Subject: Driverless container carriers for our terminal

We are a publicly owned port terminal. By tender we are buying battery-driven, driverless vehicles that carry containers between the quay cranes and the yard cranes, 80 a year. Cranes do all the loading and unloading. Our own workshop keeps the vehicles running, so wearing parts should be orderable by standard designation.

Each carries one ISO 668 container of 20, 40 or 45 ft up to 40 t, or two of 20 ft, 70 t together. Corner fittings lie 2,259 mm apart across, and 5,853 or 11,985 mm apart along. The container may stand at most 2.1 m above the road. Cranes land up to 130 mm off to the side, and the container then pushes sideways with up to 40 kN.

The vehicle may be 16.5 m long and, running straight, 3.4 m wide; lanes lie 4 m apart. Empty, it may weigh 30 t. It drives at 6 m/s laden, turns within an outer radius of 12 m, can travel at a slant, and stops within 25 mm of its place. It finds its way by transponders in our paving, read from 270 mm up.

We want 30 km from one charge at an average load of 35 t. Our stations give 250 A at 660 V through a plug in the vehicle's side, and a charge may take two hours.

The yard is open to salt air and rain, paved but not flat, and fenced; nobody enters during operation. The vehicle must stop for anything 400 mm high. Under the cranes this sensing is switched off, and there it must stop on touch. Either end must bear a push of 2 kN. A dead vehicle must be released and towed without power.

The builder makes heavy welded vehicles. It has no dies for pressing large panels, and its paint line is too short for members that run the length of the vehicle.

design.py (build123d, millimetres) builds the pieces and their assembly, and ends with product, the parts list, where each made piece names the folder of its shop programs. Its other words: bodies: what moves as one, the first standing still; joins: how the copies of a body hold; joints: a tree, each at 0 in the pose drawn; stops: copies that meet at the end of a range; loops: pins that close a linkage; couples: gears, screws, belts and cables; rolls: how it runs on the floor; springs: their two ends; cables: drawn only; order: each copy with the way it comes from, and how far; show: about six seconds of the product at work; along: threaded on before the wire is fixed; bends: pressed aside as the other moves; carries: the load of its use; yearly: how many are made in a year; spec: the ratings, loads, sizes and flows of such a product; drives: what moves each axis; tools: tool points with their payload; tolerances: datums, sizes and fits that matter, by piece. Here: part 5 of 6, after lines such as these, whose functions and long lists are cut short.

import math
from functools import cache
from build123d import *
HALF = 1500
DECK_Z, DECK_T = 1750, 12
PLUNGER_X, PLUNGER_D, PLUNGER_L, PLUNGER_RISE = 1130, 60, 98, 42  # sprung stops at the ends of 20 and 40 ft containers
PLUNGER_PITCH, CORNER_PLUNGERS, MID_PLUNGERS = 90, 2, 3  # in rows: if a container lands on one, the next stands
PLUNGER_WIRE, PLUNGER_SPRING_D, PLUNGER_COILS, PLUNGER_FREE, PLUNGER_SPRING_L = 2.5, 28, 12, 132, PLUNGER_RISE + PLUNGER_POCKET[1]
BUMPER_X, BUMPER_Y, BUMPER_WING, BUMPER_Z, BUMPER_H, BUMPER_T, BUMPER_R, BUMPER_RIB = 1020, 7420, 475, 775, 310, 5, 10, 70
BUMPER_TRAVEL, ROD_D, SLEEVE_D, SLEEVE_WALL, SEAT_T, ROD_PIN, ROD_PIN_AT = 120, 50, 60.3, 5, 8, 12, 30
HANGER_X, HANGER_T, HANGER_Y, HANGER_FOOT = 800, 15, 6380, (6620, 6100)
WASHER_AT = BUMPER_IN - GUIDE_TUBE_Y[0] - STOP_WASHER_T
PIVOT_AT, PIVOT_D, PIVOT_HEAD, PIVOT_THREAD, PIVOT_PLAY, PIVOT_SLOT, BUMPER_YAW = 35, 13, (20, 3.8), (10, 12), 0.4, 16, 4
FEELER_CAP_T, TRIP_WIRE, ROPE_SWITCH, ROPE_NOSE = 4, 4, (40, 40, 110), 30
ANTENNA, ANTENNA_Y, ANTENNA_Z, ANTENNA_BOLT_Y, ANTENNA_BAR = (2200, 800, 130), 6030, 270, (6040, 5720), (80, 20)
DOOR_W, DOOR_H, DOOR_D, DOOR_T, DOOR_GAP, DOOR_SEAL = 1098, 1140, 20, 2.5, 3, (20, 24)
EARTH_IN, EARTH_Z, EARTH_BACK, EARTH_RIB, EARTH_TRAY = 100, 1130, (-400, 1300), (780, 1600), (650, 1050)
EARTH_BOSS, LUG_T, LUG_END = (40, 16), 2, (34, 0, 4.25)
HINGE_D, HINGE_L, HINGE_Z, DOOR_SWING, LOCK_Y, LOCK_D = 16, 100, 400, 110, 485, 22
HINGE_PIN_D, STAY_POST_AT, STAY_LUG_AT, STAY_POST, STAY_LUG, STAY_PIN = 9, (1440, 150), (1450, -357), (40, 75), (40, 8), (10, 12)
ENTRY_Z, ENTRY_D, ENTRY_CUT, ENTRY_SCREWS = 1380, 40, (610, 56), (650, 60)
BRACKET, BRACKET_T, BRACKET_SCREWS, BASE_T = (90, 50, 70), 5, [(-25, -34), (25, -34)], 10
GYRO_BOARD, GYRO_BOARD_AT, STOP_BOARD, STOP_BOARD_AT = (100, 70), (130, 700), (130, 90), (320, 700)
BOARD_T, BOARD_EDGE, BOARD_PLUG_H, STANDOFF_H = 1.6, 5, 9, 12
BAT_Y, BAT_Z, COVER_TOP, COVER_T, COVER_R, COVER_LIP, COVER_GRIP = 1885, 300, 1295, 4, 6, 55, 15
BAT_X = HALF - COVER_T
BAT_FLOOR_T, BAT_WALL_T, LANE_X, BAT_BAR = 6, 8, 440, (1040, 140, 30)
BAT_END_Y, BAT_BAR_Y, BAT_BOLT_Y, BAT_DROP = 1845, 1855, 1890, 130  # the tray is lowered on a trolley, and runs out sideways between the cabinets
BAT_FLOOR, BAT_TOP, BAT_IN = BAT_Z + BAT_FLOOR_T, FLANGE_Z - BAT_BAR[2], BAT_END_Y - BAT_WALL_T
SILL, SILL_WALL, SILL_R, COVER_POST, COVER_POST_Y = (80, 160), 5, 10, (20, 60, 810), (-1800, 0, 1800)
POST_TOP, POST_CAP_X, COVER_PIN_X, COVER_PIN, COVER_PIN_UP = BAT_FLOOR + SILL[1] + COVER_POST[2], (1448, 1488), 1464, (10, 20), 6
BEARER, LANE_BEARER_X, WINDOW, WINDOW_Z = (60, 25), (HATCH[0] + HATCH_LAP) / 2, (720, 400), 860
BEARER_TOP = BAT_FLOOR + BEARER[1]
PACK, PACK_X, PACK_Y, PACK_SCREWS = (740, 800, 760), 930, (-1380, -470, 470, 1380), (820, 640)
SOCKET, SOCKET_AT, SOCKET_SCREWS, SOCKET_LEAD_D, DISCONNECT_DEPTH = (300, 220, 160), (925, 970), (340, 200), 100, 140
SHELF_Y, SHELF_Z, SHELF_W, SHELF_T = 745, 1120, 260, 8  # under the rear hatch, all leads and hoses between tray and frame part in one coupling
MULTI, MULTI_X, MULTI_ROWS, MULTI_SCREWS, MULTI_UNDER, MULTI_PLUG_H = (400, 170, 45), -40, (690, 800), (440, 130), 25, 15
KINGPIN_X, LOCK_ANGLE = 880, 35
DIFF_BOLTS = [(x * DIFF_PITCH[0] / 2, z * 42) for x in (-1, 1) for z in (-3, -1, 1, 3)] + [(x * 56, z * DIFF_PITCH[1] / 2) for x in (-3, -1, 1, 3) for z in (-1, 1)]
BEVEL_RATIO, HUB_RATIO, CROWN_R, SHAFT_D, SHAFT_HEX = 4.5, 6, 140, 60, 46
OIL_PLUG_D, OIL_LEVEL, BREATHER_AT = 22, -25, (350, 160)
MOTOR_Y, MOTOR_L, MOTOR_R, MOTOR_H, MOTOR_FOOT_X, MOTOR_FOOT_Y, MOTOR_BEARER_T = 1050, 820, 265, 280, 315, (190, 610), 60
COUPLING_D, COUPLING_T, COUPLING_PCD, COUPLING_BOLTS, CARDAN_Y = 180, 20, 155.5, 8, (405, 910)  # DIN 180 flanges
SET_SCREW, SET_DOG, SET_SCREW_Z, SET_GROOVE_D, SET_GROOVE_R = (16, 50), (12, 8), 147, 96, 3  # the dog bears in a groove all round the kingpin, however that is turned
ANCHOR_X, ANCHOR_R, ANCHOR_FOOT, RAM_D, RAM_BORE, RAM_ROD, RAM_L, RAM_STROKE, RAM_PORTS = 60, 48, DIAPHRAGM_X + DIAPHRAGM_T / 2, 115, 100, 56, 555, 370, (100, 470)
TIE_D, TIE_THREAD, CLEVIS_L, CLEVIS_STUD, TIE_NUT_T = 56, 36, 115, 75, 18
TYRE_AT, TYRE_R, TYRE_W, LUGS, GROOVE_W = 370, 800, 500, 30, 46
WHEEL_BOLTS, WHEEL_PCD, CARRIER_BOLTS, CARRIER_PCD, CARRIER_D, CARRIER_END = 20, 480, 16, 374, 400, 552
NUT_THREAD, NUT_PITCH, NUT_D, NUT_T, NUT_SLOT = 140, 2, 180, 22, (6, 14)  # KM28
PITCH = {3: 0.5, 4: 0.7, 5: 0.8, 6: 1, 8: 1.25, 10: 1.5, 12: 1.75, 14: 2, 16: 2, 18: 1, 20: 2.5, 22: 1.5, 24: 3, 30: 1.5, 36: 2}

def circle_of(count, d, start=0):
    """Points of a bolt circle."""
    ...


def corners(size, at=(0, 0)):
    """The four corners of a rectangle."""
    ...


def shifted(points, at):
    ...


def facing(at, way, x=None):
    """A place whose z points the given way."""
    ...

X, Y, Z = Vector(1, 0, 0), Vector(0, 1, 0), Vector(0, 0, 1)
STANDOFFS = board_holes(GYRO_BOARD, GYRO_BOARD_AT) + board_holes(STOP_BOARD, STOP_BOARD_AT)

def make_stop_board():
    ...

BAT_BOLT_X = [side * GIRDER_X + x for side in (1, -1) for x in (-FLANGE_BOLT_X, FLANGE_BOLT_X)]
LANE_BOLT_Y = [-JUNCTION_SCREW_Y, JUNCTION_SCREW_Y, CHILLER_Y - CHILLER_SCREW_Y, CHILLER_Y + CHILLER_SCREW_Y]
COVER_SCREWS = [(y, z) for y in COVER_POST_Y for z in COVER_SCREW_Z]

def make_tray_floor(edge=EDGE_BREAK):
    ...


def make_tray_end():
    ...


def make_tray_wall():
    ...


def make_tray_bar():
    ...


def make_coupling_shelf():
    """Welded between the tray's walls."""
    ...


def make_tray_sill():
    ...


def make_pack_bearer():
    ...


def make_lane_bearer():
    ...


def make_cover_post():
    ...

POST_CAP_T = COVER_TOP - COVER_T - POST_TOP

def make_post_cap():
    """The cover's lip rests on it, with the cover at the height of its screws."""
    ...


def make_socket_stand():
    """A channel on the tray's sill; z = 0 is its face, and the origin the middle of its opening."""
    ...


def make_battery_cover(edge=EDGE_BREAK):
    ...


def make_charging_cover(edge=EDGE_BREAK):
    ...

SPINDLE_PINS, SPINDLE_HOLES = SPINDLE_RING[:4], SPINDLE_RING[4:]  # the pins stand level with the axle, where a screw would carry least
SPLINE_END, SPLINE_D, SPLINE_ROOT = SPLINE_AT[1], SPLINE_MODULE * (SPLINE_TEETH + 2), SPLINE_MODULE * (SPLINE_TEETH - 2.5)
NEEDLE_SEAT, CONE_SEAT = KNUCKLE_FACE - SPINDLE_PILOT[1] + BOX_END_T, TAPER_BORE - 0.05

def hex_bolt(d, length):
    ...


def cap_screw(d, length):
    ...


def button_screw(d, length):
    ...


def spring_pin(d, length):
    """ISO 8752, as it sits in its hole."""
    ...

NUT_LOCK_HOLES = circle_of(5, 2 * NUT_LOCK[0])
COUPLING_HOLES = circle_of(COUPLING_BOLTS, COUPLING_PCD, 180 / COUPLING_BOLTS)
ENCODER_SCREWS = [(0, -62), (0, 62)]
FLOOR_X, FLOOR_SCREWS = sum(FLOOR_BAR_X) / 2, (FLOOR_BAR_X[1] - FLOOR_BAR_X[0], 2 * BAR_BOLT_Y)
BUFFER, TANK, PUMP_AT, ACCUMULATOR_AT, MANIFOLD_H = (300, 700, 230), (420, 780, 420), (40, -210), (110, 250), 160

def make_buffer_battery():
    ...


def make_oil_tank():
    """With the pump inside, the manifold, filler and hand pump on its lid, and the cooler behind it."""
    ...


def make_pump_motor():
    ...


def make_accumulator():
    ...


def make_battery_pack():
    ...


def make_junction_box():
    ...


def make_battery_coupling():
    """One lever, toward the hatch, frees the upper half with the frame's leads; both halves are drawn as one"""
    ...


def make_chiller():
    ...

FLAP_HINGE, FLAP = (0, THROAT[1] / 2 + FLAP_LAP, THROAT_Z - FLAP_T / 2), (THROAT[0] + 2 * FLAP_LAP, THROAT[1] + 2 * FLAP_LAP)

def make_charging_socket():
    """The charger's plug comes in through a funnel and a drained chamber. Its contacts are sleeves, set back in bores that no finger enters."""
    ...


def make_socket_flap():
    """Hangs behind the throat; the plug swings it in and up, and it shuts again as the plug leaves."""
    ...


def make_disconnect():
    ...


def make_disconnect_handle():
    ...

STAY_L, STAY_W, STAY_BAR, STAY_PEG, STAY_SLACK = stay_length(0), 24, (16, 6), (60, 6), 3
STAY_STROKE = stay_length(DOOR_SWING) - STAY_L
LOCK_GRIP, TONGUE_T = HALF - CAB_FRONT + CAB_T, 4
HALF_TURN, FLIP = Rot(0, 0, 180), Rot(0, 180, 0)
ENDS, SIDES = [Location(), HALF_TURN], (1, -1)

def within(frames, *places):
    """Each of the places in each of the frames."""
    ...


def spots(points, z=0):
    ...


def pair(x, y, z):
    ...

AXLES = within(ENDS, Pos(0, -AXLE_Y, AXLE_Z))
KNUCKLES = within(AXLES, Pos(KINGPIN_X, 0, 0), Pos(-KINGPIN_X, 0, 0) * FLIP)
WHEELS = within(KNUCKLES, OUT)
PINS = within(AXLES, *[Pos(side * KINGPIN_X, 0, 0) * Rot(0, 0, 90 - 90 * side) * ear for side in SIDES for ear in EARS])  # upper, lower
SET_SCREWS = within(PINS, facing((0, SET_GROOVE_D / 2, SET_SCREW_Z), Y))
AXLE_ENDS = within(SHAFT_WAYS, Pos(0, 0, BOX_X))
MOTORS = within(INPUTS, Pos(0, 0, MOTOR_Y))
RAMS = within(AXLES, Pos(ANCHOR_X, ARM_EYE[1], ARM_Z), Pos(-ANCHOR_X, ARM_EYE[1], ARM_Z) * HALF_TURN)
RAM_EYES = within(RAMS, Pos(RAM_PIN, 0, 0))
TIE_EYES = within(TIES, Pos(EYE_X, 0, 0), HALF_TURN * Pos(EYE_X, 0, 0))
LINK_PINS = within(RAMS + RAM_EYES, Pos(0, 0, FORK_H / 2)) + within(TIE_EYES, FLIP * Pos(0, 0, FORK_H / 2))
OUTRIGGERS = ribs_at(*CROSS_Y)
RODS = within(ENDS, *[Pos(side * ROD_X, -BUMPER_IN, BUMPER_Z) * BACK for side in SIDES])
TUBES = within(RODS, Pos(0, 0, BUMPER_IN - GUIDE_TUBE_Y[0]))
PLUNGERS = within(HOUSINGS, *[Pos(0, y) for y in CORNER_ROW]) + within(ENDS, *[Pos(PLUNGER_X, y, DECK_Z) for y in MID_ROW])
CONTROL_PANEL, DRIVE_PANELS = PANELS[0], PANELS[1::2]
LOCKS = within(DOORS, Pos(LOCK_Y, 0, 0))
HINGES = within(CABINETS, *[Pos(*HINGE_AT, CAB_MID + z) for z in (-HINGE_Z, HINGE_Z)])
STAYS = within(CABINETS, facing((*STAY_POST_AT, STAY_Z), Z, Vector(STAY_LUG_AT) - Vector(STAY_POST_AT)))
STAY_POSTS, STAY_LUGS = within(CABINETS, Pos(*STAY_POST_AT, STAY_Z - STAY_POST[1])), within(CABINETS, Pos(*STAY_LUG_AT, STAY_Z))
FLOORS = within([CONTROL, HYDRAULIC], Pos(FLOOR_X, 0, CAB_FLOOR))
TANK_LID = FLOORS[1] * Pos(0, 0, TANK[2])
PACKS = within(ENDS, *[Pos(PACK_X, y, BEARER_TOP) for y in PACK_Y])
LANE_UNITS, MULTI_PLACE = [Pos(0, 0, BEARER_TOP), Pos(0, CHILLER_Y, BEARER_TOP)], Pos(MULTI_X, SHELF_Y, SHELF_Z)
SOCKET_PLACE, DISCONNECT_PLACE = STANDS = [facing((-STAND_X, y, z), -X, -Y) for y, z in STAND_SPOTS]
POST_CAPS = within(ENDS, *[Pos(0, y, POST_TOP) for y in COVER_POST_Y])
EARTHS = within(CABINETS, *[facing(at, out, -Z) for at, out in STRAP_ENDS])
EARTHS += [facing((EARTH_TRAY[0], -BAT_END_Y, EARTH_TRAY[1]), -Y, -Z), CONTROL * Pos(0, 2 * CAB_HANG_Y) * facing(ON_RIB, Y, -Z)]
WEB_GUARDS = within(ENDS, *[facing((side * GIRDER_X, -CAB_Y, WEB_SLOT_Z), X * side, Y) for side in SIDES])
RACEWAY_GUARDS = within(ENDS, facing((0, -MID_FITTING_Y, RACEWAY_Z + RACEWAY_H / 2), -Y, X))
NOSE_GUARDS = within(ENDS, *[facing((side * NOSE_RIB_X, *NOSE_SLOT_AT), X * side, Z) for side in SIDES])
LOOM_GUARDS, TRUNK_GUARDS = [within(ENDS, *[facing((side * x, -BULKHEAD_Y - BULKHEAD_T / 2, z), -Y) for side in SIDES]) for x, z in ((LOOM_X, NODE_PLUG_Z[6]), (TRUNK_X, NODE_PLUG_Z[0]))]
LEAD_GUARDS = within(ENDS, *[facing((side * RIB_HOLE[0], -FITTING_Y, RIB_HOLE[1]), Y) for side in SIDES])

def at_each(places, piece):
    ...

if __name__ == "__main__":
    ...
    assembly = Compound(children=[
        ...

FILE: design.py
        CONTROL_PANEL * Pos(*STOP_BOARD_AT, STANDOFF_H) * make_stop_board(),  # Stop board-1
        *at_each(within([CONTROL_PANEL], *spots(STANDOFFS, STANDOFF_H + BOARD_T)), cap_screw(3, 6)),  # Board screw
        FLOORS[0] * make_buffer_battery(),  # Buffer battery-1
        FLOORS[1] * make_oil_tank(),  # Oil tank-1
        *at_each(within(FLOORS, *spots(corners(FLOOR_SCREWS), 15)), hex_bolt(10, 30)),  # Floor bolt
        TANK_LID * Pos(*PUMP_AT) * make_pump_motor(),  # Pump motor-1
        *at_each(within([TANK_LID * Pos(*PUMP_AT)], *spots(circle_of(4, 300, 45), 15)), hex_bolt(12, 35)),  # Pump bolt
        TANK_LID * Pos(*ACCUMULATOR_AT) * make_accumulator(),  # Accumulator-1

        Pos(0, 0, BAT_Z) * make_tray_floor(),  # Tray floor-1
        *at_each(within(ENDS, Pos(0, BAT_WALL_T / 2 - BAT_END_Y, 0)), make_tray_end()),  # Tray end
        *at_each(pair(LANE_X, 0, 0), make_tray_wall()),  # Tray wall
        *at_each(within(ENDS, Pos(0, -BAT_BAR_Y, BAT_TOP)), make_tray_bar()),  # Tray bar
        Pos(0, SHELF_Y, SHELF_Z) * make_coupling_shelf(),  # Coupling shelf-1
        *at_each(pair(BAT_X - SILL[0] / 2, 0, BAT_FLOOR + SILL[1] / 2), make_tray_sill()),  # Tray sill
        *at_each(within(ENDS, *[Pos(PACK_X + side * PACK_SCREWS[0] / 2, 0, BAT_FLOOR) for side in SIDES]), make_pack_bearer()),  # Pack bearer
        *at_each(pair(LANE_BEARER_X, 0, BAT_FLOOR), make_lane_bearer()),  # Lane bearer
        *at_each(within(ENDS, *[Pos(BAT_X, y, 0) for y in COVER_POST_Y]), make_cover_post()),  # Cover post
        *at_each(POST_CAPS, make_post_cap()),  # Post cap
        *at_each(within(POST_CAPS, Pos(COVER_PIN_X, 0, POST_CAP_T + COVER_PIN_UP - COVER_PIN[1])), spring_pin(*COVER_PIN)),  # Cover pin
        *at_each(STANDS, make_socket_stand()),  # Socket stand
        *at_each(PACKS, make_battery_pack()),  # Battery pack
        LANE_UNITS[0] * make_junction_box(),  # Junction box-1
        LANE_UNITS[1] * make_chiller(),  # Chiller-1
        MULTI_PLACE * make_battery_coupling(),  # Battery coupling-1
        *at_each(within([MULTI_PLACE], *spots(corners(MULTI_SCREWS), BASE_T)), hex_bolt(8, 20)),  # Coupling bolt
        *at_each(within(PACKS, *spots(corners(PACK_SCREWS), 15)) + spots([(side * LANE_BEARER_X, y) for y in LANE_BOLT_Y for side in SIDES], BEARER_TOP + 15), hex_bolt(12, 35)),  # Pack bolt
        *at_each(within(ENDS, *within(spots([(x, -BAT_BOLT_Y) for x in BAT_BOLT_X], BAT_TOP), FLIP)), hex_bolt(20, 55)),  # Tray bolt
        Location() * make_battery_cover(),  # Battery cover-1
        HALF_TURN * make_charging_cover(),  # Charging cover-1
        SOCKET_PLACE * make_charging_socket(),  # Charging socket-1
        SOCKET_PLACE * make_socket_flap(),  # Socket flap-1
        DISCONNECT_PLACE * make_disconnect(),  # Service disconnect-1
        DISCONNECT_PLACE * make_disconnect_handle(),  # Disconnect handle-1
        *at_each(within(STANDS, *spots(corners(SOCKET_SCREWS), BASE_T)), button_screw(8, 20)),  # Socket screw
        *at_each(within(ENDS, *[facing((HALF, y, z), X) for y, z in COVER_SCREWS]), button_screw(10, 20)),  # Cover screw
    ])


# ======== The product ========
GREY, BLUE, RED, YELLOW, DARK, WHITE = "#c8ccce paint", "#1f5299 paint", "#c2202a paint", "#e6b012 paint", "#3c4043 paint", "white paint"
S355, S235 = "structural steel S355", "mild steel S235"
MADE = [  # bar and castings of 42CrMo4 come to the machines quenched and tempered
    (S355, GREY, "Mid deck, End deck, Girder web, Girder flange, Cross member, Outrigger, Outrigger foot, Arch rib, Seat stiffener, Bulkhead, Nose rib, Corner post, Post foot, Hanger, Antenna bar, Guide tube, Motor bearer"),
    (S355, GREY, "Tow lug, Post brace, Scanner bar, Axle pad, Plunger housing"),
    (S355, GREY, "Corner pad, Mid pad, Side guide left, Side guide right, End guide left, End guide right, Mid guide, Side rib, End rib, Mid rib"),
    (S235, GREY, "Cable tray, Cable rung, Flasher tab, Mast, Mast cap, Hatch, Cabinet shell, Vented shell, Cabinet floor, Cabinet roof, Cabinet sill, Cabinet bar"),
    (S235, GREY, "Tray floor, Tray end, Tray wall, Tray bar, Tray sill, Pack bearer, Lane bearer, Cover post, Post cap, Socket stand, Coupling shelf"),
    (S355, BLUE, "Side rail, Corner skirt"),
    (S235, BLUE, "Door, Stay lug"),
    ("aluminium 5052-H32", BLUE, "Battery cover, Charging cover"),
    (S235, RED, "End panel"),
    (S235, YELLOW, "Bumper face, Bumper rib, Bumper top rib, Spring seat, Rod sleeve"),
    (S235, WHITE, "Feeler arm, Feeler cap"),
    (S235, "zinc steel", "Rod end, Stop washer, Stay post, Control plate, Drive plate, Gyro bracket"),
    (S355, "zinc steel", "Cabinet sleeve, Cabinet washer"),
    (S355, DARK, "Axle bottom, Axle front, Axle back, Axle top, Axle end, Axle diaphragm, Carrier ring, Yoke arm, Pedestal, Axle seat, Anchor lug, Tie rod"),
    ("steel C45", DARK, "Kingpin cap"),
    ("alloy steel 42CrMo4", DARK, "Knuckle"),
    ("ductile iron", GREY, "Hub"),
    ("alloy steel 42CrMo4", "steel", "Spindle, Kingpin, Thrust shim"),
    ("steel C45", "steel", "Bearing spacer"),
    ("alloy steel 42CrMo4", "zinc steel", "Link pin, Plunger"),
    ("hardened shaft steel", "chrome", "Bumper rod"),
    ("phosphor bronze", "bronze", "Kingpin bush, Thrust washer"),
    ("rubber NR", "black rubber", "Cabinet mount, Cabinet ring"),
    ("rubber EPDM", "black rubber", "Hatch gasket"),
    ("stainless steel 304", "stainless steel", "Bumper spring, Plunger spring"),
    ("FR4", "green", "Gyro board, Stop board"),
]
STANDARD = {
    "ISO7380 M8x20": "Socket screw", "ISO7380 M10x20": "Hatch screw, Cover screw", "ISO7380 M10x25": "Manhole screw",
    "ISO4762 M3x6": "Board screw", "ISO4762 M5x8": "Rail screw", "ISO4762 M5x10": "Gyro screw", "ISO4762 M5x16": "Lamp screw", "ISO4762 M6x16": "Encoder screw, Entry screw, Tongue screw, Unit screw, Scanner screw",
    "ISO4762 M8x16": "Lock screw", "ISO4017 M8x16": "Earth bolt", "ISO4017 M8x20": "Node bolt, Coupling bolt", "ISO4017 M10x25": "Plate bolt, Stay bolt", "ISO4017 M10x30": "Floor bolt", "ISO4017 M10x160": "Valve bolt",
    "ISO4017 M12x35": "Cap bolt, Pump bolt, Pack bolt", "ISO4017 M12x40": "Antenna bolt", "ISO4017 M12x140": "Carrier bolt", "ISO4017 M14x30": "Cardan bolt",
    "ISO4017 M16x45": "Rod bolt", "ISO4017 M16x50": "Differential bolt", "ISO4017 M16x70": "Cabinet bolt",
    "ISO4017 M20x55": "Tray bolt", "ISO4017 M20x70": "Motor bolt", "ISO4017 M24x50": "Wheel bolt", "ISO4017 M24x70": "Axle bolt",
}


def thread(male, d, start, end, pitch=None):
    return {"male": male, "d": d, "pitch": pitch or PITCH[d], "from": list(start), "to": list(end)}


def bores(points, d, z0, z1):
    return [thread(False, d, (*p, z0), (*p, z1)) for p in points]


def stud(d, length):
    return [thread(True, d, (0, 0, 0), (0, 0, -length))]


def unit(name, material, finish, kg, threads=None, **more):
    return {"bought": name, "material": material, "finish": finish, "grams": 1000 * kg, **({"threads": threads} if threads else {}), **more}


WHEEL = "earthmover tyre 18.00 R 25, 10 bar, mounted on a five-piece rim 13.00/2.5-25"
HUB_GEARS = "planetary hub reducer 6:1, 25 kN m, with its booted constant-velocity half shaft"
DIFFERENTIAL = "bevel gearbox 4.5:1 with differential, on taper roller bearings"
MOTOR = "three-phase traction motor, shaft height 280, 110 kW, 460 V, 700 N m, 1500 N m peak"
BRAKE = "enclosed multi-disc wheel brake, 30 kN m, spring applied, released at 60 bar"
CYLINDER = "hydraulic cylinder 100/56 x 370, spherical eye and fork for 40 mm pins, 180 bar"
TAPER = "taper roller bearing 32036, 180 x 280 x 64"
STOP = "emergency stop station 90 x 90, 40 mm head, 2 NC, IP66"
STAY = "telescopic door stay, 507 to 782 between its eyes, latching at full length"
CHARGING = "automatic charging socket 750 V 250 A, touch-proof IPXXB, with guide funnel, pilot contacts and a sprung flap that the plug pushes in, IP55"
DISCONNECT = "switch-disconnector 1000 V DC 1000 A, two poles, with auxiliary contact and lockable handle, IP66"
LOCK = "quarter-turn cabinet lock with T-handle, square 8"
BOUGHT = {
    "Tyre": unit(WHEEL, "rubber", "black rubber", 360),
    "Rim": unit(WHEEL, "steel", "#d6d9da paint", 170),
    "Ring gear": unit(HUB_GEARS, "steel", "steel", 26, bores(NUT_LOCK_HOLES, 8, SPLINE_END, SPLINE_END - 20)),
    "Planet carrier": unit(HUB_GEARS, "steel", "#d6d9da paint", 56),
    "Sun shaft": unit(HUB_GEARS, "steel", "steel", 13),
    "Half shaft": unit(HUB_GEARS, "steel", "steel", 18),
    "Joint boot": unit(HUB_GEARS, "rubber CR", "black rubber", 0.3, flexible=True),
    "Differential carrier": unit(DIFFERENTIAL, "ductile iron", DARK, 92),
    "Bevel pinion": unit(DIFFERENTIAL, "steel", "steel", 13, bores(COUPLING_HOLES, 14, CARDAN_Y[0], CARDAN_Y[0] - COUPLING_T)),
    "Crown wheel": unit(DIFFERENTIAL, "steel", "steel", 34),
    "Side gear": unit(DIFFERENTIAL, "steel", "steel", 6),
    "Cardan shaft": unit("cardan shaft with flanges 180, 505 long, 3 kN m", "steel", "black paint", 28),
    "Motor stator": unit(MOTOR, "cast iron", "#4a5560 paint", 450, bores(ENCODER_SCREWS, 6, MOTOR_L, MOTOR_L - 15)),
    "Motor rotor": unit(MOTOR, "steel", "steel", 200, bores(COUPLING_HOLES, 14, CARDAN_Y[1] - MOTOR_Y, CARDAN_Y[1] - MOTOR_Y + COUPLING_T)),
    "Motor encoder": unit("hollow-shaft incremental encoder, 1024 lines, two channels, 24 V", "aluminium", "aluminium", 1.2),
    "Brake housing": unit(BRAKE, "ductile iron", DARK, 90),
    "Brake discs": unit(BRAKE, "steel", "steel", 20),
    "Bearing cup": unit(TAPER, "bearing steel 100Cr6", "ground steel", 8.3),
    "Bearing cone": unit(TAPER, "bearing steel 100Cr6", "ground steel", 6),
    "Needle bearing": unit("needle roller bearing NK 60/25, 60 x 72 x 25", "bearing steel 100Cr6", "ground steel", 0.19),
    "Shaft seal": unit("rotary shaft seal 60 x 72 x 8, NBR", "rubber NBR", "black rubber", 0.02),
    "Sun bearing": unit("needle roller bearing NK 70/25, 70 x 85 x 25", "bearing steel 100Cr6", "ground steel", 0.28),
    "Sun seal": unit("rotary shaft seal 70 x 85 x 8, NBR", "rubber NBR", "black rubber", 0.028),
    "Hub seal": unit("cassette shaft seal 200 x 290 x 18, with its own running sleeve, NBR", "rubber NBR", "black rubber", 1.1),
    "Brake seal": unit("cassette shaft seal 340 x 380 x 20, with its own running sleeve, NBR", "rubber NBR", "black rubber", 1.2),
    "Thrust seal": unit("V-ring seal 184 x 199 x 9.5 as fitted, 162 in its free bore, NBR", "rubber NBR", "black rubber", 0.025),
    "Differential O-ring": unit("O-ring 400 x 3.5, NBR", "rubber NBR", "black rubber", 0.015),
    "Carrier O-ring": unit("O-ring 348 x 3.5, NBR", "rubber NBR", "black rubber", 0.013),
    "Brake O-ring": unit("O-ring 279 x 3.5, NBR", "rubber NBR", "black rubber", 0.011),
    "Bearing shim": unit("shim ring 180 x 200, from a set of 0.1 to 2 thick in steps of 0.05", "spring steel", "steel", 0.045),
    "Spindle bolt": unit("socket head cap screw ISO 4762 M24 x 90, class 10.9", "steel", "zinc steel", 0.45, stud(24, 90)),
    "Set screw": unit("set screw with dog point ISO 4028 M16 x 50", "steel", "zinc steel", 0.06, [thread(True, SET_SCREW[0], (0, 0, SET_SCREW[1]), (0, 0, SET_DOG[1]))]),
    "Plunger screw": unit("shoulder screw ISO 7379 16 x 120, M12", "stainless steel", "stainless steel", 0.24, stud(12, 18)),
    "Pivot screw": unit("shoulder screw DIN 923 M10 x 6", "steel", "zinc steel", 0.022, stud(*PIVOT_THREAD)),
    "Lower pivot screw": unit("shoulder screw DIN 923 M10 x 16", "steel", "zinc steel", 0.032, stud(*PIVOT_THREAD)),
    "Stay pin": unit("shoulder screw DIN 923 M8 x 12", "steel", "zinc steel", 0.016, stud(8, 11)),
    "Spindle nut": unit("slotted nut KM28, M140 x 2", "steel", "steel", 1.6, [thread(False, NUT_THREAD, (0, 0, 0), (0, 0, NUT_T), NUT_PITCH)]),
    "Oil plug": unit("screw plug DIN 910 M22 x 1.5, with captive seal", "steel", "zinc steel", 0.076, stud(OIL_PLUG_D, 14)),
    "Breather": unit("breather valve M22 x 1.5, with captive seal", "steel", "zinc steel", 0.08, stud(OIL_PLUG_D, 14)),
    "Cap plug": unit("blanking plug M18 x 1", "steel", "zinc steel", 0.05, stud(18, 12)),
    "Grease nipple": unit("straight cone grease nipple, thread M10 x 1", "steel", "zinc steel", 0.006, [thread(True, 10, (0, 0, 0), (0, 0, -5.5), 1)]),
    "Spindle pin": unit("hardened dowel pin ISO 8734 20 m6 x 70", "bearing steel 100Cr6", "ground steel", 0.17),
    "Axle pin": unit("slotted spring pin ISO 8752 20 x 70, heavy duty, 280 kN", "spring steel", "oiled spring steel", 0.106),
    "Differential pin": unit("slotted spring pin ISO 8752 16 x 50, heavy duty, 171 kN", "spring steel", "oiled spring steel", 0.048),
    "Thrust pin": unit("slotted spring pin ISO 8752 8 x 20, heavy duty, 43 kN", "spring steel", "oiled spring steel", 0.005),
    "Cover pin": unit("slotted spring pin ISO 8752 10 x 20, stainless", "stainless steel", "stainless steel", 0.008),
    "Carrier pin": unit("slotted spring pin ISO 8752 14 x 40, heavy duty, 144 kN", "spring steel", "oiled spring steel", 0.03),
    "Rod pin": unit("slotted spring pin ISO 8752 12 x 60, heavy duty, 104 kN", "spring steel", "oiled spring steel", 0.033),
    "Eye bush": unit("sealed spherical plain bearing GE 40, 40 x 62 x 22, with two spacers, maintenance-free", "bearing steel 100Cr6", "ground steel", 0.47),
    "Sensor magnet": unit("position magnet, magnetised across, in an aluminium cup 24 x 8", "aluminium", "aluminium", 0.014),
    "Earth boss": unit("weld-on earthing boss 40 x 16, M8", S235, "tin", 0.15, bores([(0, 0)], 8, EARTH_BOSS[1], 0)),
    "Earth lug": unit("crimped lug of a 16 mm2 earth strap, for M8", "copper", "tin", 0.008),
    "Web guard": unit("rubber edge guard for 15 mm plate, ring 760 x 150", "rubber EPDM", "black rubber", 0.15, flexible=True),
    "Raceway guard": unit("rubber edge guard for 15 mm plate, ring 580 x 230", "rubber EPDM", "black rubber", 0.14, flexible=True),
    "Nose guard": unit("rubber edge guard for 12 mm plate, ring 280 x 90", "rubber EPDM", "black rubber", 0.05, flexible=True),
    "Loom grommet": unit("rubber grommet for a 130 mm hole, 12 mm panel", "rubber EPDM", "black rubber", 0.03, flexible=True),
    "Trunk grommet": unit("rubber grommet for a 65 mm hole, 12 mm panel", "rubber EPDM", "black rubber", 0.017, flexible=True),
    "Lead grommet": unit("rubber grommet for a 60 mm hole, 20 mm panel", "rubber EPDM", "black rubber", 0.02, flexible=True),
    "Socket grommet": unit("rubber grommet for a 100 mm hole, 8 mm panel", "rubber EPDM", "black rubber", 0.023, flexible=True),
    "Mast grommet": unit("rubber plug for tube 100 x 4, with a grommet for a 7 mm lead", "rubber EPDM", "black rubber", 0.07, flexible=True),
    "Drain valve": unit("snap-in rubber drain valve for a 20 mm hole", "rubber EPDM", "black rubber", 0.003, flexible=True),
    "Cylinder barrel": unit(CYLINDER, "steel", "black paint", 19),
    "Cylinder rod": unit(CYLINDER, "steel, hard chromed", "chrome", 21),
    "Clevis": unit("forged clevis end, 40 mm pin, stud M36 x 2", "steel", "zinc steel", 7, [thread(True, TIE_THREAD, (-CLEVIS_L, 0, 0), (-CLEVIS_L - CLEVIS_STUD, 0, 0))]),
    "Tie nut": unit("thin lock nut M36 x 2", "steel", "zinc steel", 0.22, bores([(0, 0)], TIE_THREAD, 0, TIE_NUT_T)),
    "Circlip": unit("shaft circlip DIN 471 40 x 1.75", "spring steel", "blackened steel", 0.006, flexible=True),
    "Snap ring": unit("wire snap ring 47 x 2 for a splined shaft", "spring steel", "blackened steel", 0.004, flexible=True),
    "Valve block": unit("axle valve block: proportional steering valve 90 l/min with load-holding and shock valves, brake valve with 60 bar reducer and manual release, CAN node, 24 V 60 W", "aluminium", "aluminium", 38),
    "Angle sensor": unit("two-channel absolute magnetic angle sensor M18 x 1, 24 V", "stainless steel", "stainless steel", 0.09, stud(18, 21)),
    "Bumper switch": unit("inductive safety switch M18 x 1, 24 V", "stainless steel", "stainless steel", 0.09, stud(18, 17)),
    "Container sensor": unit("inductive sensor M30 x 1.5, metal face, 24 V", "stainless steel", "black plastic", 0.2, stud(30, 55)),
    "Rod bush": unit("linear ball bush KH 5070, 50 x 62 x 70, sealed at both ends", "bearing steel 100Cr6", "ground steel", 0.25),
    "Rope switch": unit("rope-pull safety switch, 2 NC, with tensioner and spring, trips at 125 N or a slack wire, nose M18 x 1, IP67", "zinc die-cast", "yellow plastic", 0.35, stud(18, ROPE_NOSE)),
    "Laser scanner": unit("outdoor laser scanner with safety outputs, 190 degrees, protective field to 18 m, heated, 24 V 60 W, IP67", "aluminium", "#8e9396 paint", 1.3),
    "Transponder antenna": unit("transponder antenna 2200 x 800, potted, 24 V 30 W", "glass-fibre plastic", "#9a9e9f plastic", 75, bores([(side * HANGER_X, ANTENNA_Y - y) for side in SIDES for y in ANTENNA_BOLT_Y], 12, ANTENNA[2], ANTENNA[2] - 25)),
    "Head lamp": unit("LED position lamp, white, 24 V 6 W, IP67", "PC", "white plastic", 0.3),
    "Marker lamp": unit("LED side marker lamp, 24 V 1 W, IP67", "PC", "#d9542a plastic", 0.1),
    "Flasher": unit("LED flasher, amber, 24 V 4 W, IP67", "PC", "#e89a1c plastic", 0.2),
    "Stop box": unit(STOP, "PC", "yellow plastic", 0.35),
    "Stop head": unit(STOP, "PA6", "red plastic", 0.02),
    "Radio aerial": unit("dome aerial 2.4 and 5 GHz, stud M18 x 1", "ASA", "white plastic", 0.25, stud(18, 18)),
    "End node": unit("safe I/O node with radio modem, 19 sockets, 24 V 15 W, IP67", "aluminium", "#8e9396 paint", 6),
    "Cable entry": unit("cable entry frame with ten inserts, clamping or blind, IP66", "PA6-GF30", "black plastic", 0.7, bores(corners(ENTRY_SCREWS), 6, 0, -20)),
    "Door seal": unit("self-adhesive hollow door seal 20 x 24, EPDM", "rubber EPDM", "black rubber", 1.1),
    "Hinge eye": unit("weld-on hinge eye 16 x 50, for the frame", S235, BLUE, 0.06),
    "Hinge pin": unit("grooved hinge pin 9 x 100 with head, driven into the frame's eye", "stainless steel", "stainless steel", 0.054),
    "Hinge cap": unit("weld-on hinge eye 16 x 50, for the door", S235, BLUE, 0.06),
    "Stay sleeve": unit(STAY, "steel", "zinc steel", 0.65),
    "Stay slide": unit(STAY, "steel", "zinc steel", 0.38),
    "Lock body": unit(LOCK, "zinc die-cast", "chrome", 0.08, [thread(True, LOCK_D, (0, 0, 0), (0, 0, -20), 1.5)]),
    "Lock nut": unit("thin nut M22 x 1.5", "steel", "zinc steel", 0.01, [thread(False, LOCK_D, (0, 0, -DOOR_T), (0, 0, -DOOR_T - 5), 1.5)]),
    "Lock handle": unit(LOCK, "zinc die-cast", "chrome", 0.12, bores([(0, 0)], 6, 0.5 - LOCK_GRIP - TONGUE_T, 18 - LOCK_GRIP - TONGUE_T)),
    "Lock tongue": unit("lock tongue 50 x 4 with ramp, square 8", "steel", "zinc steel", 0.045),
    "Traction inverter": unit("traction inverter 660 V, 180 A, 400 A peak, liquid cooled, with safe torque off", "aluminium", "aluminium", 55),
    "Converter": unit("DC converter 660 V to 24 V, 100 A", "aluminium", "aluminium", 18),
    "Pump inverter": unit("pump inverter 660 V, 90 A, liquid cooled, with safe torque off", "aluminium", "aluminium", 18),
    "Vehicle computer": unit("fanless vehicle computer, 24 V 40 W", "aluminium", "#2c2f33 paint", 4),
    "Terminal row": unit("thirty spring terminals on 35 mm rail", "PA6", "grey plastic", 1.6),
    "Safety controller": unit("two-channel safety controller, network switch, lockable main switch and circuit breakers on 35 mm rail, 24 V 20 W", "PC", "yellow plastic", 3.5),
    "Wire duct": unit("slotted wiring duct 60 x 60", "PVC", "grey plastic", 0.4),
    "Gyro": unit("single-axis MEMS ring gyro, 75 deg/s, 5 V", "aluminium", "aluminium", 0.06),
    "Standoff": unit("hexagon standoff M3 x 12, male and female", "brass", "nickel", 0.003, stud(3, 6) + bores([(0, 0)], 3, STANDOFF_H, STANDOFF_H - 7)),
    "Buffer battery": unit("sealed lead buffer battery 24 V 100 Ah with fuse", "ABS", "black plastic", 70),
    "Oil tank": unit("hydraulic power pack: 100 l tank, gear pump 170 l/min, hand pump, relief valve 180 bar, filter, fan cooler, manifold, level and pressure sensors", "steel", "#4a5560 paint", 205,
                     bores(shifted(circle_of(4, 300, 45), PUMP_AT), 12, TANK[2], TANK[2] - 25) + bores([ACCUMULATOR_AT], 36, TANK[2], TANK[2] - 28)),
    "Pump motor": unit("permanent-magnet pump motor 45 kW, 60 kW peak, 460 V", "aluminium", "#4a5560 paint", 115),
    "Accumulator": unit("bladder accumulator 10 l, 330 bar, M36 x 2", "steel", "black paint", 32, stud(36, 24)),
    "Battery pack": unit("lithium-ion pack 660 V 25 kWh, liquid cooled, with fuse, contactor, protection, cell monitor and thermistors", "aluminium", "#aeb3b6 paint", 330),

    "Junction box": unit("battery junction box 660 V 1000 A, IP67: a 630 A main fuse in each pole, branch fuses, two main contactors, two charge contactors, precharge, insulation monitor", "aluminium", "#8e9396 paint", 100),
    "Battery coupling": unit("multi-coupling with locking lever, IP67: four touch-proof two-pole plugs 750 V 250 A with interlock, a signal plug, four dry-break coolant couplings", "aluminium", "aluminium", 9),
    "Chiller": unit("battery chiller 660 V 6 kW with pump and fan", "aluminium", "#8e9396 paint", 110),
    "Charging socket": unit(CHARGING, "PA6-GF30", "black plastic", 9),
    "Socket flap": unit(CHARGING, "PA6-GF30", "black plastic", 0.12),
    "Service disconnect": unit(DISCONNECT, "PA6-GF30", "yellow plastic", 12),
    "Disconnect handle": unit(DISCONNECT, "PA6-GF30", "red plastic", 0.15),
}
PIECES = {name: {"folder": name.lower().replace(" ", "_"), "material": material, "finish": finish} for material, finish, names in MADE for name in names.split(", ")}
PIECES |= {name: {"bought": size} for size, names in STANDARD.items() for name in names.split(", ")} | BOUGHT


def nth(name, i, each=1):
    """The i-th lot of copies of a piece, counted from 0."""
    return [f"{name}-{i * each + k + 1}" for k in range(each)]


def one(name, i=0):
    return f"{name}-{i + 1}"


def point(place, *at):
    return [round(v, 3) for v in (place * Pos(*at or (0, 0, 0))).position]


def way(place, *along):
    return [round(b - a, 4) for a, b in zip(place.position, (place * Pos(*along)).position)]


END_NAMES, WHEEL_NAMES = ("front", "rear"), ("front left", "front right", "rear right", "rear left")
CABINET_NAMES = ("control", "front drive", "hydraulics", "rear drive")
SHELLS = ("Cabinet shell-1", "Cabinet shell-2", "Vented shell-1", "Cabinet shell-3")
BODIES = {"frame": ["Mid deck-1"]}
JOINTS, LOOPS, COUPLES, STOPS_AT, SPRINGS, DRIVEN = [], [], [], [], [], []


def joint(name, on, moves, copies, at, axis, kind="hinge", **more):
    BODIES[moves] = copies
    JOINTS.append({"name": name, "type": kind, "on": on, "moves": moves, "at": at, "axis": axis, **more})


def geared(follows, drive, ratio, *between):
    COUPLES.append({"follows": follows, "drive": drive, "ratio": ratio, "between": list(between), "unit": True})


for i, name in enumerate(WHEEL_NAMES):
    e, knuckle, centre = i // 2, f"{name} knuckle", point(KNUCKLES[i])
    on_knuckle = [one(piece, i) for piece in ("Knuckle", "Sensor magnet", "Spindle", "Bearing spacer", "Bearing shim", "Brake housing", "Brake O-ring", "Brake seal", "Ring gear", "Spindle nut", "Lock screw")]
    on_knuckle += [copy for piece in ("Kingpin", "Set screw", "Thrust shim", "Eye bush", "Bearing cone") for copy in nth(piece, i, 2)] + nth("Thrust pin", 4 * i + 1, 2) + nth("Thrust pin", 4 * i + 3, 2)
    on_knuckle += [one("Sun bearing", i), one("Sun seal", i)] + nth("Spindle bolt", i, len(SPINDLE_HOLES)) + nth("Spindle pin", i, len(SPINDLE_PINS))
    on_wheel = [one(piece, i) for piece in ("Hub", "Hub seal", "Brake discs", "Carrier O-ring", "Planet carrier", "Rim", "Tyre")] + nth("Bearing cup", i, 2) + nth("Carrier bolt", i, CARRIER_BOLTS) + nth("Carrier pin", i, 4) + nth("Wheel bolt", i, WHEEL_BOLTS)
    lock = LOCK_ANGLE + 4 * (i % 2)  # the tie rod turns the inner wheel a little further than the outer one
    joint(f"{name} kingpin" if i % 2 else f"{END_NAMES[e]} steering", "frame", knuckle, on_knuckle, centre, [0, 0, 1], range=[-lock, lock])
    joint(f"{name} wheel", knuckle, f"{name} hub", on_wheel, point(WHEELS[i], 0, 0, TYRE_AT), [1, 0, 0])
    joint(f"{name} sun", knuckle, f"{name} sun shaft", [one("Sun shaft", i)], point(WHEELS[i], 0, 0, NEEDLE_SEAT), [1, 0, 0])
    joint(f"{name} half shaft", "frame", f"{name} inner shaft", [one(piece, i) for piece in ("Half shaft", "Joint boot", "Snap ring", "Side gear")], point(AXLE_ENDS[i]), [1, 0, 0])
    joint(f"{name} cylinder swing", "frame", f"{name} barrel", [one("Cylinder barrel", i)], point(RAMS[i]), [0, 0, 1], range=[-8, 8])
    joint(f"{name} cylinder stroke", f"{name} barrel", f"{name} rod", [one("Cylinder rod", i), one("Link pin", 4 + i), one("Circlip", 4 + i)], point(RAMS[i], RAM_L, 0, 0), way(RAMS[i], 1, 0, 0), "slide", range=[-RAM_STROKE / 2, RAM_STROKE / 2])
    LOOPS.append({"between": [f"{name} rod", knuckle], "at": point(RAM_EYES[i]), "axis": [0, 0, 1]})

for e, name in enumerate(END_NAMES):
    i, k, first, second = 2 * e, 2 * e + 1, *WHEEL_NAMES[2 * e:2 * e + 2]
    tie = [one("Tie rod", e), *nth("Clevis", e, 2), *nth("Tie nut", e, 2), *nth("Link pin", 4 + e, 2), *nth("Circlip", 4 + e, 2)]
    joint(f"{name} tie rod", f"{first} knuckle", f"{name} tie", tie, point(TIE_EYES[i]), [0, 0, 1], range=[-42, 42])
    LOOPS.append({"between": [f"{name} tie", f"{second} knuckle"], "at": point(TIE_EYES[k]), "axis": [0, 0, 1]})
    joint(f"{name} differential", "frame", f"{name} crown", [one("Crown wheel", e)], point(AXLES[e]), [1, 0, 0])
    joint(f"{name} motor", "frame", f"{name} rotor", [one("Motor rotor", e), one("Cardan shaft", e), one("Bevel pinion", e), *nth("Cardan bolt", e, 2 * COUPLING_BOLTS)], point(MOTORS[e]), [0, 1, 0])
    geared(f"{first} sun", f"{first} wheel", HUB_RATIO, one("Sun shaft", i), one("Planet carrier", i))
    geared(f"{first} half shaft", f"{first} sun", 1, one("Half shaft", i), one("Sun shaft", i))
    geared(f"{name} differential", f"{first} half shaft", 1, one("Crown wheel", e), one("Side gear", i))
    geared(f"{name} motor", f"{name} differential", BEVEL_RATIO, one("Bevel pinion", e), one("Crown wheel", e))
    geared(f"{second} half shaft", f"{name} differential", 1, one("Side gear", k), one("Crown wheel", e))
    geared(f"{second} sun", f"{second} half shaft", 1, one("Sun shaft", k), one("Half shaft", k))
    geared(f"{second} wheel", f"{second} sun", 1 / HUB_RATIO, one("Planet carrier", k), one("Sun shaft", k))
    # Steering, for the whole axle at full lock: one cylinder pushes and the other pulls, at 140 bar (180 peak), with 83 l/min at most; the pump's 170 feed both axles.
    DRIVEN.append({"joint": f"{name} steering", "by": [one("Cylinder barrel", i), one("Cylinder rod", i)], "rated": 43000, "peak": 55000, "speed": 20, "brake": True})
    DRIVEN.append({"joint": f"{first} wheel", "by": [one("Motor stator", e), one("Motor rotor", e)], "rated": 18000, "peak": 38000, "speed": 430, "brake": True})

    # The bar is pivoted on both rods, and slides a little on the second
    bar = [one(piece, e) for piece in ("Bumper face", "Bumper rib", "Bumper top rib")] + [copy for piece in ("Feeler arm", "Feeler cap", "Rope switch") for copy in nth(piece, e, 2)]
    for n, title in ((i, f"{name} bumper"), (k, f"{name} second bumper")):
        rod = [one(piece, n) for piece in ("Bumper rod", "Spring seat", "Rod sleeve", "Rod pin", "Rod end", "Rod bolt", "Pivot screw", "Lower pivot screw")]
        joint(title, "frame", f"{title} rod", rod, point(TUBES[n]), way(ENDS[e], 0, 1, 0), "slide", range=[0, BUMPER_TRAVEL])
        STOPS_AT += [{"joint": title, "at": 0, "between": [one("Rod end", n), one("Guide tube", n)]}, {"joint": title, "at": BUMPER_TRAVEL, "between": [one("Rod sleeve", n), one("Stop washer", n)]}]
        SPRINGS += [{"copy": one("Bumper spring", n), "from": ["frame", point(RODS[n], 0, 0, WASHER_AT)], "to": [f"{title} rod", point(RODS[n], 0, 0, BUMPER_RIB)]}]
    joint(f"{name} bumper yaw", f"{name} bumper rod", f"{name} bumper bar", bar, point(RODS[i], 0, 0, PIVOT_AT), [0, 0, 1], range=[-BUMPER_YAW, BUMPER_YAW])
    LOOPS.append({"between": [f"{name} bumper bar", f"{name} second bumper rod"], "type": "slot", "at": point(RODS[k], 0, 0, PIVOT_AT), "axis": [0, 0, 1], "along": [1, 0, 0]})

for i, place in enumerate(PLUNGERS):
    name, deck, plunger, screw = f"container stop {i + 1}", one("End deck", i // (2 * CORNER_PLUNGERS)) if i < 4 * CORNER_PLUNGERS else "Mid deck-1", one("Plunger", i), one("Plunger screw", i)
    joint(name, "frame", f"plunger {i + 1}", [plunger, screw], point(place, 0, 0, PLUNGER_L), [0, 0, -1], "slide", range=[0, PLUNGER_RISE])
    STOPS_AT += [{"joint": name, "at": 0, "between": [screw, deck]}, {"joint": name, "at": PLUNGER_RISE, "between": [plunger, deck]}]
    SPRINGS += [{"copy": one("Plunger spring", i), "from": ["frame", point(place)], "to": [f"plunger {i + 1}", point(place, 0, 0, PLUNGER_SPRING_L)]}]

joint("charging flap", "frame", "flap", ["Socket flap-1"], point(SOCKET_PLACE, *FLAP_HINGE), way(SOCKET_PLACE, 1, 0, 0), range=[0, 90], holds_by="load")
joint("service disconnect", "frame", "disconnect handle", ["Disconnect handle-1"], point(DISCONNECT_PLACE), way(DISCONNECT_PLACE, 0, 0, 1), range=[0, 90], holds_by=["Disconnect handle-1", "Service disconnect-1"])

for i, name in enumerate(CABINET_NAMES):
    leaf = [one(piece, i) for piece in ("Door", "Door seal", "Lock body", "Lock nut", "Stay lug")] + nth("Hinge cap", i, 2) + [one("Stay pin", 2 * i + 1)] + [one(piece, 4 * i + 1) for piece in ("Earth boss", "Earth lug", "Earth bolt")]
    joint(f"{name} door", "frame", f"{name} door leaf", leaf, point(HINGES[2 * i]), [0, 0, -1], range=[0, DOOR_SWING], after={f"{name} lock": 90}, holds_by=[one("Lock tongue", i), SHELLS[i]])
    joint(f"{name} lock", f"{name} door leaf", f"{name} cam", [one(piece, i) for piece in ("Lock handle", "Lock tongue", "Tongue screw")], point(LOCKS[i]), way(LOCKS[i], 0, 0, 1), range=[0, 90], holds_by=[one("Lock handle", i), one("Lock body", i)])
    stay = [one("Stay slide", i), one("Stay sleeve", i)]
    joint(f"{name} stay swing", "frame", f"{name} stay sleeve", stay[1:], point(STAYS[i]), [0, 0, 1], range=[-1, 25])
    joint(f"{name} stay stroke", f"{name} stay sleeve", f"{name} stay slide", stay[:1], point(STAYS[i], STAY_L / 2, 0, STAY_PIN[1] / 2), way(STAYS[i], 1, 0, 0), "slide", range=[-STAY_SLACK, round(STAY_STROKE, 2) + 0.01], holds_by=stay)
    LOOPS.append({"between": [f"{name} stay slide", f"{name} door leaf"], "at": point(STAY_LUGS[i]), "axis": [0, 0, 1]})
    STOPS_AT += [{"joint": f"{name} door", "at": DOOR_SWING, "between": stay}]

# ---- Joins and order of assembly. Welds are MAG fillets; weldments are painted as a whole, with the earth bosses masked
JOINS, ORDER = [], []


def join(how, copies, *others):
    JOINS.extend([copy, other, how] for copy in ([copies] if isinstance(copies, str) else copies) for other in others)


def put(copies, place=None, along=(0, 0, 1), travel=300, *then):
    """A step: the copies come in along a direction of the place, after the further moves, which are listed outward."""
    step = {"put": [copies] if isinstance(copies, str) else list(copies)}
    if then:
        return step | {"path": [way(place, *move) for move in ([travel * v for v in along], *then)]}
    return step | {"from": way(place, *along), "travel": travel} if place else step


def weld(copies, onto, place, along, travel=300):
    join("weld", copies, *onto)
    return put(copies, place, along, travel)


def press(copy, into, place, along, travel=100, *then):
    join("press", copy, into)
    return put(copy, place, along, travel, *then)


def snap(copy, into, place, along=(0, 0, 1), travel=40):
    join("snap", copy, into)
    return put(copy, place, along, travel)


def earthed(k, plate, *then):
    """A boss, and on it one end of an earth strap."""
    join("weld", one("Earth boss", k), plate)
    return [put(one(piece, k), EARTHS[k], ABOVE, 80, *then) for piece in ("Earth boss", "Earth lug", "Earth bolt")]


def mounted(i, place, travel, aside):
    """Sleeves, rubber rings, washers and bolts of a cabinet's four mounts."""
    return [put(nth(f"Cabinet {piece}", i, 4), place, BELOW, travel, aside) for piece in ("sleeve", "ring", "washer", "bolt")]


def outrigger_at(place):
    return one("Outrigger", min(range(16), key=lambda k: ((OUTRIGGERS[k] * Pos(EARTH_RIB[0], 0, EARTH_RIB[1])).position - place.position).length))


def group(name, steps, place, along, travel):
    return [{"group": name, "steps": steps}, put(f"@{name}", place, along, travel)]


WORLD, ABOVE, BELOW, OUTWARD, INWARD, FORWARD, AFT = Location(), (0, 0, 1), (0, 0, -1), (1, 0, 0), (-1, 0, 0), (0, -1, 0), (0, 1, 0)
DECKS, WEBS, FLANGES, RAILS = nth("End deck", 0, 2), nth("Girder web", 0, 2), nth("Girder flange", 0, 2), nth("Side rail", 0, 2)

# The frame is built up on its deck
ORDER += [put("Mid deck-1"), *[weld(DECKS[e], ["Mid deck-1"], ENDS[e], FORWARD) for e in (0, 1)], weld(WEBS, ["Mid deck-1", *DECKS], WORLD, BELOW)]
ORDER += [weld(nth("Cross member", 0, 10), WEBS, WORLD, BELOW, 600)]
for s, turn in enumerate(ENDS):
    ORDER += [weld([one(piece, k) for piece, count in (("Outrigger", 16), ("Arch rib", 8), ("Seat stiffener", 4)) for k in range(s, count, 2)], [WEBS[s]], turn, BELOW, 600)]
for k in range(16):
    join("weld", one("Outrigger", k), "Mid deck-1" if k < 8 else DECKS[k // 2 % 2])
    join("weld", one("Outrigger foot", k), one("Outrigger", k))
for k in range(8):
    join("weld", one("Arch rib", k), DECKS[k // 2 % 2])
ORDER += [put(nth("Outrigger foot", 0, 16), WORLD, BELOW)]
for e, end in enumerate(ENDS):
    _, near, middle, outer, over_axle = nth("Cross member", e, 5)
    ORDER += [weld(one("Cable tray", 2 * e), [near, middle], end, FORWARD, 6000), weld(one("Cable tray", 2 * e + 1), [over_axle, outer], end, FORWARD, 3200)]
ORDER += [weld(nth("Cable rung", 0, 4), WEBS, WORLD, OUTWARD, 800)]
ORDER += [weld(FLANGES[s], [WEBS[s]], WORLD, BELOW) for s in (0, 1)] + [weld(nth("Motor bearer", 0, 4), FLANGES, WORLD, BELOW)]
ORDER += [weld([one("Axle pad", i), one("Tow lug", i)], [FLANGES[(i + i // 2) % 2]], WORLD, BELOW) for i in range(4)]
ORDER += [weld(RAILS[s], ["Mid deck-1", *[one("Outrigger", k) for k in range(s, 12, 2)]], ENDS[s], OUTWARD) for s in (0, 1)]
for e, end in enumerate(ENDS):
    deck, bulkhead = DECKS[e], one("Bulkhead", e)
    ORDER += [weld(bulkhead, [deck, *WEBS], end, BELOW, 700), weld(nth("Nose rib", e, 2), [deck, bulkhead], end, BELOW, 700), weld(nth("Hanger", e, 2), [deck, bulkhead], end, BELOW)]
    ORDER += [weld(nth("Corner post", e, 2), [deck, bulkhead], end, BELOW, 700), weld(one("Scanner bar", e), nth("Hanger", e, 2), end, BELOW)]
    for i, side in enumerate(SIDES, 2 * e):
        hanger, post, skirt = one("Hanger", i), one("Corner post", i), one("Corner skirt", i)
        ORDER += [weld(one("Guide tube", i), [hanger], end, FORWARD), weld(one("Antenna bar", i), [hanger], end, BELOW), weld(one("Post foot", i), [post], end, BELOW)]
        ORDER += [weld(skirt, [deck, post], end, (side, 0, 0)), weld(one("Flasher tab", i), [skirt], end, BELOW), weld(one("Post brace", i), [hanger, post], end, FORWARD)]
    ORDER += [weld(one("End panel", e), [deck, *nth("Nose rib", e, 2)], end, FORWARD, 700)]
    for i, hand in enumerate(("left", "right"), 2 * e):
        side, front = one(f"Side guide {hand}", e), one(f"End guide {hand}", e)
        ORDER += [weld([*nth("Side rib", i, 2), one("End rib", i)], [deck], end, ABOVE)]
        ORDER += [weld(side, [deck, *nth("Side rib", i, 2)], end, ABOVE, 500), weld(front, [deck, side, one("End rib", i)], end, ABOVE, 500), weld(one("Corner pad", i), [deck], end, ABOVE)]
        ORDER += [weld(one("Plunger housing", i), [deck, one("Corner pad", i)], end, ABOVE)]
    ORDER += [weld(nth("Mid rib", e, 4), ["Mid deck-1"], end, ABOVE), weld(one("Mid guide", e), ["Mid deck-1", *nth("Mid rib", e, 4)], end, ABOVE, 500), weld(one("Mid pad", e), ["Mid deck-1"], end, ABOVE)]
    ORDER += [weld(one("Mast", e), [deck], end, ABOVE), weld(one("Mast cap", e), [one("Mast", e)], end, ABOVE)]
for k in (3, 7, 11, 15, 17):
    ORDER += earthed(k, outrigger_at(EARTHS[k]))
for i in range(4):
    e, bulkhead = i // 2, one("Bulkhead", i // 2)
    ORDER += [snap(one("Web guard", i), WEBS[(i + e) % 2], WEB_GUARDS[i]), snap(one("Nose guard", i), one("Nose rib", i), NOSE_GUARDS[i]), snap(one("Lead grommet", i), outrigger_at(LEAD_GUARDS[i]), LEAD_GUARDS[i])]
    ORDER += [snap(one("Loom grommet", i), bulkhead, LOOM_GUARDS[i]), snap(one("Trunk grommet", i), bulkhead, TRUNK_GUARDS[i])]
for e in (0, 1):
    ORDER += [snap(one("Raceway guard", e), one("Cross member", 5 * e), RACEWAY_GUARDS[e]), press(one("Mast grommet", e), one("Mast", e), WORLD, BELOW)]
ORDER += [put(nth(piece, 0, len(PLUNGERS)), WORLD, along, travel) for piece, along, travel in (("Plunger spring", ABOVE, 200), ("Plunger", ABOVE, 200), ("Plunger screw", BELOW, DECK_Z))]


def wheel_end(i):
    """Knuckle, shafts, spindle, brake, hub and planetary set on one end of an axle."""
    wheel, knuckle, spindle, hub, brake = WHEELS[i], *[one(piece, i) for piece in ("Knuckle", "Spindle", "Hub", "Brake housing")]
    steps = [press(one("Needle bearing", i), one("Axle end", i), wheel, ABOVE), press(one("Shaft seal", i), one("Axle end", i), wheel, ABOVE)]
    on_knuckle = [put(knuckle)] + [press(one("Eye bush", 2 * i + k), knuckle, KNUCKLES[i], along) for k, along in enumerate((ABOVE, BELOW))]
    for k in (2 * i, 2 * i + 1):
        arm, washer, shim, arm_pins, ear_pins = one("Yoke arm", k), one("Thrust washer", k), one("Thrust shim", k), nth("Thrust pin", 2 * k, 2), nth("Thrust pin", 2 * k + 1, 2)
        join("press", arm_pins, arm, washer)
        join("press", ear_pins, knuckle, shim)
        steps += [put(washer, PINS[k], BELOW, 40), put(arm_pins, PINS[k], BELOW, 40), press(one("Thrust seal", k), washer, PINS[k], BELOW, 40), press(one("Kingpin bush", k), arm, PINS[k], ABOVE)]
        on_knuckle += [put(shim, PINS[k]), put(ear_pins, PINS[k])]
    steps += group(f"knuckle {i + 1}", on_knuckle, wheel, ABOVE, 300)
    for k in (2 * i, 2 * i + 1):
        steps += [press(one("Kingpin", k), knuckle, PINS[k], ABOVE, 250), put(one("Set screw", k), SET_SCREWS[k], travel=80)]
    steps += [put(one("Sensor magnet", i), WORLD)]
    join("glue", one("Sensor magnet", i), one("Kingpin", 2 * i))
    for k, centre in ((2 * i, "Angle sensor"), (2 * i + 1, "Cap plug")):
        steps += [put(one("Kingpin cap", k), PINS[k]), put(nth("Cap bolt", k, 4), PINS[k], travel=60), put([one(centre, i), one("Grease nipple", k)], PINS[k], travel=60)]
    join("snap", one("Snap ring", i), one("Side gear", i))
    steps += group(f"shaft {i + 1}", [put([one(piece, i) for piece in ("Half shaft", "Sun shaft", "Joint boot")]), put(one("Snap ring", i), wheel, BELOW, 20)], wheel, ABOVE, 1000)
    steps += group(f"spindle {i + 1}", [put(spindle), press(one("Sun bearing", i), spindle, wheel, BELOW), press(one("Sun seal", i), spindle, wheel, BELOW)], wheel, ABOVE, 500)
    spindle_pins = nth("Spindle pin", i, len(SPINDLE_PINS))
    steps += [put(spindle_pins, wheel), *group(f"brake {i + 1}", [put([brake, one("Brake discs", i)]), put(one("Brake O-ring", i), wheel, BELOW, 20)], wheel, ABOVE, 450)]
    steps += [put(nth("Spindle bolt", i, len(SPINDLE_HOLES)), wheel), press(one("Brake seal", i), brake, wheel, ABOVE, 300)]
    join("press", spindle_pins, knuckle, spindle)
    join("press", nth("Carrier pin", i, 4), hub, one("Planet carrier", i))
    bearings = [put([one("Bearing cup", 2 * i + k), one("Bearing cone", 2 * i + k)], wheel, along, 100) for k, along in enumerate((BELOW, ABOVE))]
    join("press", nth("Bearing cup", i, 2), hub)
    between = [put(one(piece, i), wheel, travel=200) for piece in ("Bearing shim", "Bearing spacer")]
    steps += group(f"hub {i + 1}", [put(hub), bearings[0], *between, bearings[1], press(one("Hub seal", i), hub, wheel, BELOW), put(nth("Carrier pin", i, 4), wheel)], wheel, ABOVE, 400)
    steps += [put(one(piece, i), wheel, travel=200) for piece in ("Ring gear", "Spindle nut", "Lock screw")]
    steps += group(f"planet carrier {i + 1}", [put(one("Planet carrier", i)), put(one("Carrier O-ring", i), wheel, BELOW, 20)], wheel, ABOVE, 200)
    return steps + [put(nth("Carrier bolt", i, CARRIER_BOLTS), wheel, travel=160)]


def pinned(k):
    join("snap", one("Circlip", k), one("Link pin", k))
    return [put(one("Link pin", k), LINK_PINS[k], travel=120), put(one("Circlip", k), LINK_PINS[k], BELOW, 20)]


for e, axle in enumerate(AXLES):
    bottom, front, back, top = (one(f"Axle {part}", e) for part in ("bottom", "front", "back", "top"))
    walls, arms, ring, carrier, pins = nth("Axle end", e, 2) + nth("Axle diaphragm", e, 4), nth("Yoke arm", e, 4), one("Carrier ring", e), one("Differential carrier", e), nth("Differential pin", e, 2)
    steps = [put(top), weld(walls, [top], axle, BELOW), weld(arms[::2], [top], axle, ABOVE)]
    steps += [weld(plate, [top, *walls, *arms[::2]], axle, along) for plate, along in ((front, FORWARD), (back, AFT))]
    join("weld", [bottom, *arms[1::2]], front, back)
    join("weld", bottom, *walls[:-2])  # the bottom closes the box, and only lies against the outer diaphragms
    steps += group(f"axle floor {e + 1}", [put(bottom), weld(arms[1::2], [bottom], axle, BELOW)], axle, BELOW, 300)
    steps += [weld(ring, [back], axle, AFT), weld(nth("Anchor lug", e, 2), [front], axle, FORWARD)]
    steps += [weld(nth("Pedestal", e, 2), [top], axle, ABOVE), *[weld(one("Axle seat", i), [one("Pedestal", i)], axle, ABOVE) for i in (2 * e, 2 * e + 1)]]
    gearbox = [put([carrier, one("Bevel pinion", e), one("Crown wheel", e), *nth("Side gear", e, 2)]), put(one("Differential O-ring", e), axle, FORWARD, 400)]
    join("press", pins, carrier, ring)
    steps += group(f"differential {e + 1}", gearbox, axle, AFT, 400) + [put(pins, axle, AFT), put(nth("Differential bolt", e, len(DIFF_BOLTS)), axle, AFT)]
    steps += [put(one("Oil plug", 2 * e), axle, BELOW), put(one("Oil plug", 2 * e + 1), axle, FORWARD), put(one("Breather", e), axle, AFT)] + wheel_end(2 * e) + wheel_end(2 * e + 1)
    steps += group(f"tie rod {e + 1}", [put(one("Tie rod", e))] + [put(one(piece, i), TIE_EYES[i], OUTWARD, 120) for i in (2 * e, 2 * e + 1) for piece in ("Tie nut", "Clevis")], axle, FORWARD, 300)
    for i in (2 * e, 2 * e + 1):
        steps += pinned(8 + i) + [put([one("Cylinder barrel", i), one("Cylinder rod", i)], axle, FORWARD)] + pinned(i) + pinned(4 + i)
    steps += [put(one("Valve block", e), axle), put(nth("Valve bolt", e, 4), axle)]
    for i in (2 * e, 2 * e + 1):
        join("press", one("Axle pin", i), one("Axle seat", i), one("Axle pad", i))
    ORDER += group(f"{END_NAMES[e]} axle", steps, axle, BELOW, 800) + [put(nth("Axle pin", e, 2), axle, BELOW, 100), put(nth("Axle bolt", e, 8), axle, BELOW, 100)]
    motor = [put([one("Motor stator", e), one("Motor rotor", e)]), put(one("Motor encoder", e), axle, AFT), put(nth("Encoder screw", e, 2), axle, AFT)]
    ORDER += group(f"{END_NAMES[e]} motor", motor, axle, BELOW, 600) + [put(nth("Motor bolt", e, 4), axle, BELOW, 100), put(one("Cardan shaft", e), axle, BELOW)]
    for k, along in enumerate((AFT, FORWARD)):
        for side in SIDES:
            bolts = [copy for copy, (x, y) in zip(nth("Cardan bolt", 2 * e + k, COUPLING_BOLTS), COUPLING_HOLES) if x * side > 0]
            ORDER += [put(bolts, axle, along, 50, (150 * side, 0, 0), (0, 0, -900))]
